Hand-over after the visit to the microscope distributor

They sell a trinocular microscope and need a 0.8x C-mount camera adapter: a black tube with a reducing lens that carries a camera on the photo port. Teaching and routine laboratories want to use 1-inch sensors without losing the edge of the picture. We expect 1,500 a year. It is a mid-price accessory.

**What it must do**
- Ratio 0.80 within 2%, over a 16 mm image circle. No colour fringes in the corners and no haze from the tube walls.
- Suit heads whose image lies 95 to 97 mm above the port's face. Focus is set on the user's microscope to within 0.1 mm, with a common hand tool.
- Hold that focus from 5 to 40 °C, and when a stuck camera is unscrewed with 2 N m.
- Carry a 1 kg camera upright. The camera must turn to any angle, and must not lift out while the port's screw is only eased.

**What it meets**
- Camera: C-mount, 1"-32 UN (25.4 mm), male part at most 4 mm long, 17.526 mm from shoulder to sensor.
- Port, marked P95: 30 mm bore, 10 mm deep, in a flat face 50 mm across. One radial M5 screw with a 90 degree cone point, 4.7 mm under the face, is done up to about 0.4 N m.
- The light for the full picture stays within a 21 mm circle all the way up from the port.

**Limits**
- Camera shoulder at most 85 mm above the port's face, because of shelves over the benches.
- At most 52 mm across, to clear the user's forehead.
- They would like it under 180 g.
- The outside is wiped with 70% ethanol. It is never immersed or autoclaved.

**Our means**
We have the usual instrument-maker's shop: milling, turning, sheet metal, small presses and an assembly room. Outside we can call on moulders, die casters, platers and anodisers, catalogue optics houses and fastener stockists.

The designer's answer:

Heights are above the port's face unless stated otherwise.

**What the brief comes down to**

1. **The picture sets the layout; the loads are small.** A 16 mm circle at 0.8x takes in 20 mm of the port's image. The camera's weight is 10 N. The hard load is the 2 N m on a locked focus. The hard accuracy is 0.1 mm in sensor height.

**Where the lens and sensor sit**

2. **The lens goes below the port's image.** It catches the light before it focuses and makes it converge sooner. The alternative is a relay lens above the image. At 0.8x a relay needs about 4.05 focal lengths from image to image, so even a 25 mm lens puts the sensor 101 mm above the port's image. The 85 mm shoulder limit rules that out.

3. **Focal length 125 mm, 25.4 mm across, from stock.** The ratio is 1 − (lens to sensor) / (focal length).
   - A 100 mm lens would sit 20 mm under the sensor. Its upper face would then stand about 0.5 mm above the camera's shoulder, inside the 25.4 mm nose thread, where a 25.4 mm lens cannot go.
   - A 150 mm lens would work, but sits about 4.6 mm deeper for no gain that the brief asks for.
   - With 125 mm and the shoulder at 73.5 mm, the sensor is at 91.03 mm and 25.4 mm from the lens's rear principal plane. The ratio is 1 − 25.4/125 = 0.797.

4. **A cemented achromat, not a single lens.** A single crown lens spreads red and blue by about 10/125 × 25.4/64 = 0.03 mm at the corner of the picture, which shows as a fringe.

**Focusing without changing the ratio**

5. **Lens and camera move together.** They sit in one cap that screws up and down in the body. If only the camera moved, a port image 2 mm higher would bring the ratio down to 0.787, which uses up most of the 2%. With both in the cap the ratio stays the same.

6. **M40 x 0.75 thread, 0.5 mm down and 2.5 mm up.** This covers images from 94.5 to 97.5 mm. A 0.1 mm step is 48 degrees of turn, easy by hand. The barrel's end stops the cap below. At the top about 3 mm of full thread, four turns, is still engaged.

7. **A plain pilot keeps the camera square.** The cap's 37.91 mm pilot runs in a 38 mm guide, and its two lands have a waist between them. A fine thread alone has too much play to set a sensor square.

**Holding the focus against a stuck camera**

8. **One M3 x 6 dog-point screw at the rear, not a lock ring.** A ring adds a second seam, and it drags the cap round as it tightens. The screw is worked with a 1.5 mm hex key.
   - Force at 0.4 N m: 0.4 / (0.2 × 0.003) ≈ 670 N, taken as 650 N.
   - Hold, with greased friction of 0.1 at the waist and at the guide: 650 × 0.1 × (17.5 + 19) mm ≈ 2.4 N m.
   - Mean pressure under the 2 mm dog: 650 / 3.14 ≈ 207 MPa, below the yield of 6061-T6. On the round waist the flat dog first touches along a line, so it leaves a small mark.
   - The large diameter earns its place. A 30 mm guide with a 27 mm waist would hold only about 1.9 N m.

9. **The screw bears in the waist.** Its mark stays off the fitted lands. It pushes between them, so both lie against the guide and the play is taken out. Eased half a turn, the dog still stands in the waist, whose lower wall stops the cap 2.5 mm up. The cap cannot be wound out of the body unless the screw is eased by about three turns.

**Sitting in the port**

10. **A ring dovetail that suits the pointed screw.** Two 29.95 mm lands centre the spigot in the 30 mm bore. Between them a 45 degree cone runs in to a 26 mm neck. The side of the screw's point lies on that cone and wedges the barrel down on the port's face. I estimate about 200 N, to be tested. The tip reaches 1.4 mm inside the rim, so a full turn of easing (0.8 mm) still leaves it hooked while the adapter turns freely.

**Keeping the walls dark**

11. **Grooves where the light passes close.** The 22 mm entry and the 21.8 mm nose bore have 90 degree vees at 0.5 mm pitch. The cavity (37 mm) and the cap's hollow (29 mm) stand at least 3.5 mm further out than the entry's wall.

**Material and process**

12. **Aluminium 6061-T6, black anodised, for both pieces.** Over the full 35 K, 73.5 mm of aluminium grows 73.5 × 35 × 23e-6 = 0.06 mm. Acetal would grow about 0.28 mm and lose focus. Steel would weigh nearly three times as much.

13. **Turned from bar.** At 1,500 a year a die casting would still need its threads, guide, seat and spigot turned, so the tool would save little but chips.

**Making**

- Body, first chucking: barrel with its slimmer length, guide and focusing thread. The bores step down from the top: 40, 38, 37, 22 mm. A 1.5 mm relief ends the thread.
- Body, second chucking: the dovetail, held in a collet by the barrel's 47 mm top. The collet covers the lock screw's place, so that hole is drilled and tapped afterwards, out of the collet, through the 4.5 mm wall, which gives nine turns of thread.
- Cap, first chucking: pilot, focusing thread and lens seat, so that these share one axis.
- Cap, second chucking: held by the pilot, the shoulder and C-mount nose.
- Bought: the achromat, an SM1 retaining ring (1.035"-40) and the lock screw.

**Assembly**

1. Wash the anodised pieces.
2. Stand the cap on its nose and lower the lens in, flint side first.
3. Screw the retaining ring onto the lens at 0.2 N m, with thread locker.
4. Grease the cap's thread thinly and screw it into the body. The pilot is at least 6 mm into its guide before the thread starts.
5. Set the seam under the cap to 0.5 mm and run the lock screw into the waist.
6. Focus on a reference microscope and lock at 0.4 N m.
7. Check ratio, centring and dust, then pack.

**Check against the brief**

| Target | Verdict |
|---|---|
| Ratio 0.80 within 2% | Met: 0.797 at every focus setting |
| 16 mm image circle | Met: the narrowest opening is 21.8 mm, for a 21 mm beam |
| No fringes, no haze | To be tested |
| Port images at 95 to 97 mm | Met: 94.5 to 97.5 mm, less an estimated 0.3 mm for our own tolerances |
| Focus set within 0.1 mm | To be tested: 0.1 mm is 48 degrees of turn, but locking may shift the cap. The tool is a 1.5 mm hex key |
| 5 to 40 °C | Met: about 0.06 mm of growth over the whole range |
| Focus holds at 2 N m | 2.4 N m worked, with the barrel held by hand, as the port's clamp may slip first; to be tested with greased parts |
| 1 kg camera | Met: 10 N on at least four turns of M40 thread |
| Any angle, no lift-out when eased | Met with a sharp screw tip: hooked by 0.6 mm after one full turn; a blunt tip hooks less |
| C-mount nose, at most 4 mm | Met: 3.9 mm |
| P95 port | Met: 29.95 mm spigot, 8 mm long |
| Shoulder at most 85 mm up | Met: 73.5 mm as set, 76.0 mm at the top of travel |
| At most 52 mm across | Met: 47 mm |
| Under 180 g | Met: 172 g |
| Ethanol wiping | To be tested at the seam |
| Mid-price | Not costed |

**Trade-offs I accept**

- The long pilot costs weight. I keep it because it squares the camera and takes the lock screw. The weight comes off the barrel instead, which is turned down to 45 mm over 30 mm of its length, below the lock screw. A straight 47 mm barrel would add π/4 × (47² − 45²) × 30 × 0.0027 ≈ 12 g and bring the adapter to 184 g, 4 g over.
- The seam is open: 0.5 mm as set and 3 mm at the top of travel. Ethanol must be wiped on, not poured.
- Only 0.5 mm of travel lies below the set place.
- Focusing turns the camera, so its angle is set again afterwards at the port.
- The dovetail suits a pointed screw, not a flat one.

design.py (build123d, millimetres) builds the pieces and their assembly, and ends with product, the parts list, where each made piece names the folder of its shop programs. Its other words: bodies: what moves as one, the first standing still; joins: how the copies of a body hold; joints: a tree, each at 0 in the pose drawn; after: joints that move first; holds_by: the pair that keeps a setting, or hand, or load; stops: copies that meet at the end of a range; order: each copy with the way it comes from, and how far; show: about six seconds of the product at work; comes_out: pulls right out; yearly: how many are made in a year; spec: the ratings, loads, sizes and flows of such a product.

FILE: design.py
from math import sqrt

from build123d import *


MATERIAL = "aluminium 6061-T6"
EDGE = 0.2  # edge break
LEAD_IN = 0.5  # chamfer at the start of a thread or a fit
RELIEF_W, RELIEF_OVER = 1.5, 0.4  # thread reliefs: width, and diameter over an inside thread
GROOVE_PITCH, GROOVE_DEPTH = 0.5, 0.2  # 90 degree vees against stray light

#: a 30 mm bore with a radial M5 cone-point screw
PORT_IMAGE = 95  # the microscope's image lies this far above the port's face
PORT_SCREW_DEPTH = 4.7  # the screw's axis lies this far under it

# Focusing
SEAM, RISE = 0.5, 2.5  # from its set place the cap goes down by the seam, and up by the rise
CAP_THREAD, PITCH = 40, 0.75  # M40 x 0.75
LOCK_THREAD, LOCK_PITCH, LOCK_L = 3, 0.5, 6  # lock screw at the rear, ISO 4028 M3 x 6
DOG_D, DOG_L, KEY, KEY_DEPTH = 2, 1.5, 1.5, 2  # its dog point and hex socket

# Body
BODY_D, BARREL_H = 47, 65.8
GRIP_D, GRIP_Z, GRIP_TOP = 45, 18, 48  # the barrel is slimmer between these heights, to save weight
SPIGOT_D, SPIGOT_H = 29.95, 8  # ring dovetail for the P95 port
RIM_H, NECK_D, NECK_W = 1.9, 26, 1
NECK_Z = RIM_H + (SPIGOT_D - NECK_D) / 2  # a 45 degree cone, on which the side of the screw's 90 degree point lies
LAND_Z = NECK_Z + NECK_W
BODY_H = SPIGOT_H + BARREL_H
ENTRY_D, ENTRY_GROOVES, CAVITY_D, FLOOR_Z = 22, 23, 37, 12
GUIDE_D, GUIDE_Z = 38, BODY_H - 23  # centres the cap's pilot
CAP_THREAD_Z, LOCK_Z = BODY_H - 7, BODY_H - 15

# Cap; its heights count from the underside of its rim
CAP_Z = BODY_H + SEAM
CAP_RIM_H, CAP_H, SHOULDER_D, CAP_EDGE = 2.5, 7.2, 31.5, 0.1
C_THREAD, C_PITCH, NOSE_H, FLANGE_FOCUS = 25.4, 0.794, 3.9, 17.526  # C-mount male, 1"-32 UN-2A
NOSE_RELIEF_D, NOSE_RELIEF_W, NOSE_BORE, NOSE_GROOVES = 24.2, 1.2, 21.8, 16
NOSE_BLEND = 0.2  # between the nose and the shoulder
NOSE_TOP = CAP_H + NOSE_H
PLUG_H, PLUG_THREAD_H, PLUG_RELIEF_D, PILOT_D = 22, 6.5, 38.8, 37.91
WAIST_D, WAIST_W = 35, 5.5  # the lock screw bears here, so it marks no face that fits
WAIST_Z = LOCK_Z - DOG_D / 2 - RISE - CAP_Z  # the waist's lower wall stops the cap on the dog point
HOLLOW_D, HOLLOW_Z = 29, -7

# Cemented achromat, its crown toward the microscope, and its seat in the cap
FOCAL, LENS_D, LENS_T, CROWN_R, FLINT_R, LENS_BEVEL = 125, 25.4, 6.8, 77.6, 160.8, 0.3  # stock 1 inch doublet
FRONT_PLANE, REAR_PLANE = 1.3, 3  # the principal planes lie this far inside the vertices
SEAT_D, SEAT_Z, CONTACT_D = 25.46, -1.3, 23.3  # ledge and ring touch the glass at one diameter
RING_THREAD, RING_PITCH, RING_H, RING_BORE = 26.29, 0.635, 2, 22.9  # SM1 retaining ring, 1.035"-40
SLOT_W, SLOT_DEPTH = 1, 0.8  # for the SM1 spanner
RING_THREAD_Z = SEAT_Z - RELIEF_W


def sag(radius, d):
    """Height of a lens face over its circle of diameter d."""
    return radius - sqrt(radius**2 - (d / 2) ** 2)


# The lens brings the port's image down onto the sensor: 1 / TO_SENSOR - 1 / (TO_SENSOR + SHORTER) = 1 / FOCAL
SENSOR_Z = CAP_Z + CAP_H + FLANGE_FOCUS
SHORTER = SPIGOT_H + PORT_IMAGE - SENSOR_Z + LENS_T - FRONT_PLANE - REAR_PLANE
TO_SENSOR = (sqrt(SHORTER**2 + 4 * SHORTER * FOCAL) - SHORTER) / 2  # the ratio is 1 - TO_SENSOR / FOCAL = 0.80
LENS_Z = SENSOR_Z - TO_SENSOR + REAR_PLANE - LENS_T
RING_Z = LENS_Z + sag(CROWN_R, CONTACT_D) - RING_H


def ledge(d):
    """Height in the cap, at diameter d, of the shallow cone that is tangent to the lens's upper face."""
    return LENS_Z + LENS_T - CAP_Z - sag(FLINT_R, CONTACT_D) + (CONTACT_D - d) * CONTACT_D / (4 * FLINT_R)


# Handling
ABOVE, BELOW, REAR = [0, 0, 1], [0, 0, -1], [0, 1, 0]
GRAMS, CAMERA_N = 172, 10  # a camera of 1 kg
WEIGHT = round(GRAMS * 9.81 / 1000 + CAMERA_N, 1)
AT_BARREL = [GRIP_D / 2, 0, (GRIP_Z + GRIP_TOP) / 2]
AT_RIM = [BODY_D / 2, 0, CAP_Z + CAP_RIM_H / 2]
AT_NOSE = [C_THREAD / 2, 0, CAP_Z + CAP_H + NOSE_H / 2]
AT_LOCK = [0, WAIST_D / 2 + LOCK_L, LOCK_Z]
BITE = (SPIGOT_H - PORT_SCREW_DEPTH - RIM_H) / 2  # middle of the line on which the port's screw meets the cone
AT_CONE = [SPIGOT_D / 2 - BITE, 0, RIM_H + BITE]
CAMERA, PORT = "C-mount female", "microscope photo port, 30 mm bore"
CLAMP = "the microscope's M5 clamp screw, 90 degree cone point"  # ISO 4027, for a 2.5 mm key
SEATED = round(360 * (NOSE_H - LEAD_IN) / C_PITCH)  # degrees from the thread's start to the shoulder
LOWEST, HIGHEST, EASED = -360 * SEAM / PITCH, 360 * RISE / PITCH, 180  # degrees of the cap, and of the lock screw


def disc(d, z0, z1, mode=Mode.ADD):
    """A round boss on the axis of the piece being built."""
    with Locations((0, 0, (z0 + z1) / 2)):
        Cylinder(d / 2, z1 - z0, mode=mode)


def bore(d, z0, z1):
    disc(d, z0, z1, Mode.SUBTRACT)


def taper(d0, d1, z0, z1, mode=Mode.ADD):
    with Locations((0, 0, (z0 + z1) / 2)):
        Cone(d0 / 2, d1 / 2, z1 - z0, mode=mode)


def vees(d, mouth, way, count):
    """The section of the stray-light grooves that run up (way 1) or down (-1) a bore from its mouth."""
    with BuildSketch(Plane.XZ) as section:
        with Locations([(d / 2, mouth + way * (k + 1) * GROOVE_PITCH) for k in range(count)]):
            RegularPolygon(GROOVE_DEPTH, 4)
    return section.sketch


def rims(piece, *places):
    """The circular edges at each (diameter, height)."""
    return [edge for edge in piece.edges().filter_by(GeomType.CIRCLE) for d, z in places
            if abs(2 * edge.radius - d) + abs(edge.arc_center.Z - z) < 0.001]


def make_body():
    with BuildPart() as body:
        # Dovetail: rim, clamping cone, neck and upper land; then the barrel
        disc(SPIGOT_D, 0, RIM_H)
        taper(SPIGOT_D, NECK_D, RIM_H, NECK_Z)
        disc(NECK_D, NECK_Z, LAND_Z)
        disc(SPIGOT_D, LAND_Z, SPIGOT_H)
        disc(BODY_D, SPIGOT_H, GRIP_Z)
        disc(GRIP_D, GRIP_Z, GRIP_TOP)
        disc(BODY_D, GRIP_TOP, BODY_H)
        # Grooved entry, cavity, guide, and the focusing thread with its relief
        bore(ENTRY_D, 0, FLOOR_Z)
        revolve(vees(ENTRY_D, 0, 1, ENTRY_GROOVES), Axis.Z, mode=Mode.SUBTRACT)
        bore(CAVITY_D, FLOOR_Z, GUIDE_Z)
        bore(GUIDE_D, GUIDE_Z, BODY_H)
        bore(CAP_THREAD, CAP_THREAD_Z, BODY_H)
        bore(CAP_THREAD + RELIEF_OVER, CAP_THREAD_Z - RELIEF_W, CAP_THREAD_Z)
        chamfer(rims(body, (SPIGOT_D, 0), (SPIGOT_D, LAND_Z), (GUIDE_D, CAP_THREAD_Z - RELIEF_W)), LEAD_IN)
        chamfer(rims(body, (ENTRY_D, 0), (BODY_D, SPIGOT_H), (BODY_D, GRIP_Z), (BODY_D, GRIP_TOP), (BODY_D, BODY_H)), EDGE)
        # Tapped hole for the lock screw
        with BuildSketch(Plane((0, 0, LOCK_Z), z_dir=REAR)):
            Circle(LOCK_THREAD / 2)
        extrude(amount=BODY_D, mode=Mode.SUBTRACT)
    return body.part


def make_cap():
    with BuildPart() as cap:
        # Plug: a pilot with a land each side of its waist, and the focusing thread
        disc(PILOT_D, -PLUG_H, WAIST_Z)
        disc(WAIST_D, WAIST_Z, WAIST_Z + WAIST_W)
        disc(PILOT_D, WAIST_Z + WAIST_W, -PLUG_THREAD_H)
        disc(CAP_THREAD, -PLUG_THREAD_H, -RELIEF_W)
        disc(PLUG_RELIEF_D, -RELIEF_W, 0)
        # Rim, cone up to the camera's shoulder, and nose
        disc(BODY_D, 0, CAP_RIM_H)
        taper(BODY_D, SHOULDER_D, CAP_RIM_H, CAP_H)
        disc(NOSE_RELIEF_D, CAP_H, CAP_H + NOSE_RELIEF_W)
        disc(C_THREAD, CAP_H + NOSE_RELIEF_W, NOSE_TOP)  # the cut thread is drawn plain
        # Hollow, SM1 thread with its relief, lens seat and ledge
        bore(HOLLOW_D, -PLUG_H, HOLLOW_Z)
        bore(RING_THREAD, HOLLOW_Z, RING_THREAD_Z)
        bore(RING_THREAD + RELIEF_OVER, RING_THREAD_Z, SEAT_Z)
        bore(SEAT_D, SEAT_Z, ledge(SEAT_D))
        taper(SEAT_D, NOSE_BORE, ledge(SEAT_D), ledge(NOSE_BORE), Mode.SUBTRACT)
        # Grooved bore of the nose
        bore(NOSE_BORE, ledge(NOSE_BORE), NOSE_TOP)
        revolve(vees(NOSE_BORE, NOSE_TOP, -1, NOSE_GROOVES), Axis.Z, mode=Mode.SUBTRACT)
        chamfer(rims(cap, (PILOT_D, -PLUG_H), (CAP_THREAD, -PLUG_THREAD_H), (SEAT_D, SEAT_Z), (C_THREAD, NOSE_TOP)), LEAD_IN)
        chamfer(rims(cap, (HOLLOW_D, -PLUG_H)), EDGE)
        chamfer(rims(cap, (BODY_D, 0)), CAP_EDGE)
        fillet(rims(cap, (NOSE_RELIEF_D, CAP_H)), NOSE_BLEND)
    return cap.part


def make_lens():
    # A crown and a flint element, drawn as one solid
    lower, upper = (LENS_D / 2, sag(CROWN_R, LENS_D)), (LENS_D / 2, LENS_T - sag(FLINT_R, LENS_D))
    with BuildPart() as lens:
        with BuildSketch(Plane.XZ) as section:
            with BuildLine():
                RadiusArc((0, 0), lower, -CROWN_R)
                Line(lower, upper)
                RadiusArc(upper, (0, LENS_T), -FLINT_R)
                Line((0, LENS_T), (0, 0))
            make_face()
            chamfer(section.vertices().group_by(Axis.X)[-1], LENS_BEVEL)
        revolve(axis=Axis.Z)
    return lens.part


def make_retaining_ring():
    with BuildPart() as ring:
        disc(RING_THREAD, 0, RING_H)
        bore(RING_BORE, 0, RING_H)
        chamfer(rims(ring, (RING_THREAD, 0), (RING_THREAD, RING_H), (RING_BORE, RING_H)), EDGE)
        Box(BODY_D, SLOT_W, 2 * SLOT_DEPTH, mode=Mode.SUBTRACT)
    return ring.part


def make_lock_screw():
    with BuildPart() as screw:
        disc(LOCK_THREAD, DOG_L - LOCK_L, 0)
        disc(DOG_D, -LOCK_L, DOG_L - LOCK_L)
        chamfer(rims(screw, (LOCK_THREAD, 0), (LOCK_THREAD, DOG_L - LOCK_L)), EDGE)
        with BuildSketch():
            RegularPolygon(KEY / 2, 6, major_radius=False)
        extrude(amount=-KEY_DEPTH, mode=Mode.SUBTRACT)
    return screw.part


def thread(male, d, pitch, z0, z1):
    return {"male": male, "d": d, "pitch": pitch, "from": [0, 0, z0], "to": [0, 0, z1]}


def turned(folder, *threads):
    return {"folder": folder, "material": MATERIAL, "finish": "black anodised aluminium", "threads": list(threads)}


if __name__ == "__main__":
    assembly = Compound(children=[
        Location((0, 0, 0)) * make_body(),  # Body-1
        Location((0, 0, CAP_Z)) * make_cap(),  # Cap-1
        Location((0, 0, LENS_Z)) * make_lens(),  # Lens-1
        Location((0, 0, RING_Z)) * make_retaining_ring(),  # Retaining ring-1
        Location(AT_LOCK, (-90, 0, 0)) * make_lock_screw(),  # Lock screw-1
    ])

product = {
    "name": "0.80x C-mount microscope camera adapter",
    "yearly": 1500,
    "pieces": {
        "Body": turned("body", thread(False, CAP_THREAD, PITCH, BODY_H, CAP_THREAD_Z),
                       {"male": False, "d": LOCK_THREAD, "pitch": LOCK_PITCH,
                        "from": [0, BODY_D / 2, LOCK_Z], "to": [0, GUIDE_D / 2, LOCK_Z]}),
        "Cap": turned("cap", thread(True, CAP_THREAD, PITCH, -PLUG_THREAD_H, -RELIEF_W),
                      thread(True, C_THREAD, C_PITCH, NOSE_TOP, CAP_H + NOSE_RELIEF_W),
                      thread(False, RING_THREAD, RING_PITCH, HOLLOW_Z, RING_THREAD_Z)),
        "Lens": {"bought": "cemented achromatic lens, 25.4 mm, f 125 mm, anti-reflection coated",
                 "material": "glass", "finish": "clear", "grams": 9},
        "Retaining ring": {"bought": "SM1 retaining ring, 1.035 inch-40, 2 mm thick", "material": MATERIAL,
                           "finish": "black anodised aluminium", "grams": 0.7,
                           "threads": [thread(True, RING_THREAD, RING_PITCH, 0, RING_H)]},
        "Lock screw": {"bought": "dog-point set screw M3 x 6, ISO 4028, black oxide", "material": "steel",
                       "finish": "blackened steel", "grams": 0.2,
                       "threads": [thread(True, LOCK_THREAD, LOCK_PITCH, 0, DOG_L - LOCK_L)]},
    },
    "bodies": {"adapter": ["Body-1"], "head": ["Cap-1", "Lens-1", "Retaining ring-1"], "lock screw": ["Lock screw-1"]},
    "joins": [["Retaining ring-1", "Cap-1", "glue"]],  # screwed onto the lens at 0.2 N m with thread locker
    "joints": [
        {"name": "lock", "type": "screw", "on": "adapter", "moves": "lock screw", "at": AT_LOCK, "axis": REAR,
         "pitch": LOCK_PITCH, "range": [0, 360 * (LOCK_L - DOG_L) / LOCK_PITCH], "comes_out": True},
        {"name": "focus", "type": "screw", "on": "adapter", "moves": "head", "at": [0, 0, CAP_Z], "axis": ABOVE,
         "pitch": PITCH, "range": [LOWEST, HIGHEST], "after": {"lock": EASED}, "holds_by": ["Lock screw-1", "Cap-1"]},
    ],
    "stops": [{"joint": "lock", "at": 0, "between": ["Lock screw-1", "Cap-1"]},
              {"joint": "focus", "at": LOWEST, "between": ["Cap-1", "Body-1"]},
              {"joint": "focus", "at": HIGHEST, "between": ["Cap-1", "Lock screw-1"]}],
    "order": [  # ring, cap and lock screw are screwed in along these straight ways
        {"put": ["Body-1"]},
        {"group": "head", "steps": [
            {"put": ["Cap-1"]},
            {"put": ["Lens-1"], "from": BELOW, "travel": 30},
            {"put": ["Retaining ring-1"], "from": BELOW, "travel": 25}]},
        {"put": ["@head"], "from": ABOVE, "travel": 30},
        {"put": ["Lock screw-1"], "from": REAR, "travel": 10},
    ],
    "show": [{"move": {"lock": EASED}, "seconds": 0.7}, {"move": {"focus": HIGHEST}, "seconds": 2},
             {"move": {"focus": LOWEST}, "seconds": 2}, {"move": {"focus": 0}, "seconds": 0.8},
             {"move": {"lock": 0}, "seconds": 0.7}],
    "spec": {
        "size": [BODY_D, BODY_D, CAP_Z + NOSE_TOP],
        "grams": GRAMS,
        "mates": [["Cap-1", "C-mount male"]],
        "wetted": [],
        "meets": ["ethanol"],  # wiped on the outside only
        "range_c": [5, 40],
        "loads": [{"on": "Cap-1", "newtons": CAMERA_N, "way": BELOW}],
        "acts": [
            {"act": "screw camera on", "mate": CAMERA, "from": 0, "to": SEATED, "hold": "Body-1", "at": AT_NOSE,
             "by": ["thread friction", "camera face on the shoulder"],
             "curve": [[0, 10], [360, 20], [SEATED - 5, 20], [SEATED, 700]], "source": "estimated: usually 0.5 to 1 N m"},
            {"act": "lower into port", "mate": PORT, "from": 0, "to": SPIGOT_H, "grip": "Body-1", "at": AT_BARREL,
             "by": ["weight", "the 1 kg camera on top"],
             "curve": [[0, -WEIGHT], [SPIGOT_H - 0.1, -WEIGHT], [SPIGOT_H, 0]], "source": "worked"},
            {"act": "ease the lock screw with a hex key", "joint": "lock", "from": 0, "to": EASED,
             "grip": "Lock screw-1", "hold": "Body-1", "at": AT_LOCK, "by": [["Lock screw-1", "Cap-1"]],
             "curve": [[0, 300], [40, 3], [EASED, 3]], "source": "estimated"},
            {"act": "turn cap and camera to focus", "joint": "focus", "from": LOWEST, "to": HIGHEST,
             "grip": "Cap-1", "hold": "Body-1", "at": AT_RIM, "by": ["grease", "thread friction under the camera"],
             "curve": [[LOWEST, 50], [HIGHEST, 50]], "source": "worked"},
            {"act": "tighten the lock screw with a hex key", "joint": "lock", "from": EASED, "to": 0,
             "grip": "Lock screw-1", "hold": "Body-1", "at": AT_LOCK, "by": [["Lock screw-1", "Cap-1"]],
             "curve": [[EASED, 3], [40, 3], [0, 400]], "source": "worked: 650 N, which holds the cap against 2 N m"},
            {"act": "turn to align the image", "mate": PORT, "from": 0, "to": 360, "grip": "Body-1", "at": AT_BARREL,
             "by": ["friction on the port's face under adapter and camera"],
             "curve": [[0, 0], [1, 65], [5, 55], [360, 55]], "source": "worked"},
            {"act": "tighten the port's clamp screw", "mate": CLAMP,
             "from": 0, "to": 900, "hold": "Body-1", "at": AT_CONE, "by": ["screw tip on the dovetail's cone"],
             "curve": [[0, 5], [860, 5], [900, 400]], "source": "estimated: usually 0.3 to 0.6 N m"},
            {"act": "ease the port's clamp screw", "mate": CLAMP,
             "from": 0, "to": 900, "hold": "Body-1", "at": AT_CONE, "by": ["screw tip on the dovetail's cone"],
             "curve": [[0, 300], [40, 5], [900, 5]], "source": "estimated"},
            {"act": "lift", "mate": PORT, "from": 0, "to": SPIGOT_H, "grip": "Body-1", "at": AT_BARREL,
             "by": ["weight", "the 1 kg camera on top"], "curve": [[0, WEIGHT], [SPIGOT_H, WEIGHT]], "source": "worked"},
            {"act": "unscrew camera", "mate": CAMERA, "from": 0, "to": SEATED, "hold": "Body-1", "at": AT_NOSE,
             "by": ["camera face on the shoulder", "thread friction"],
             "curve": [[0, 500], [5, 20], [SEATED - 360, 20], [SEATED, 10]], "source": "estimated"},
        ],
    },
}
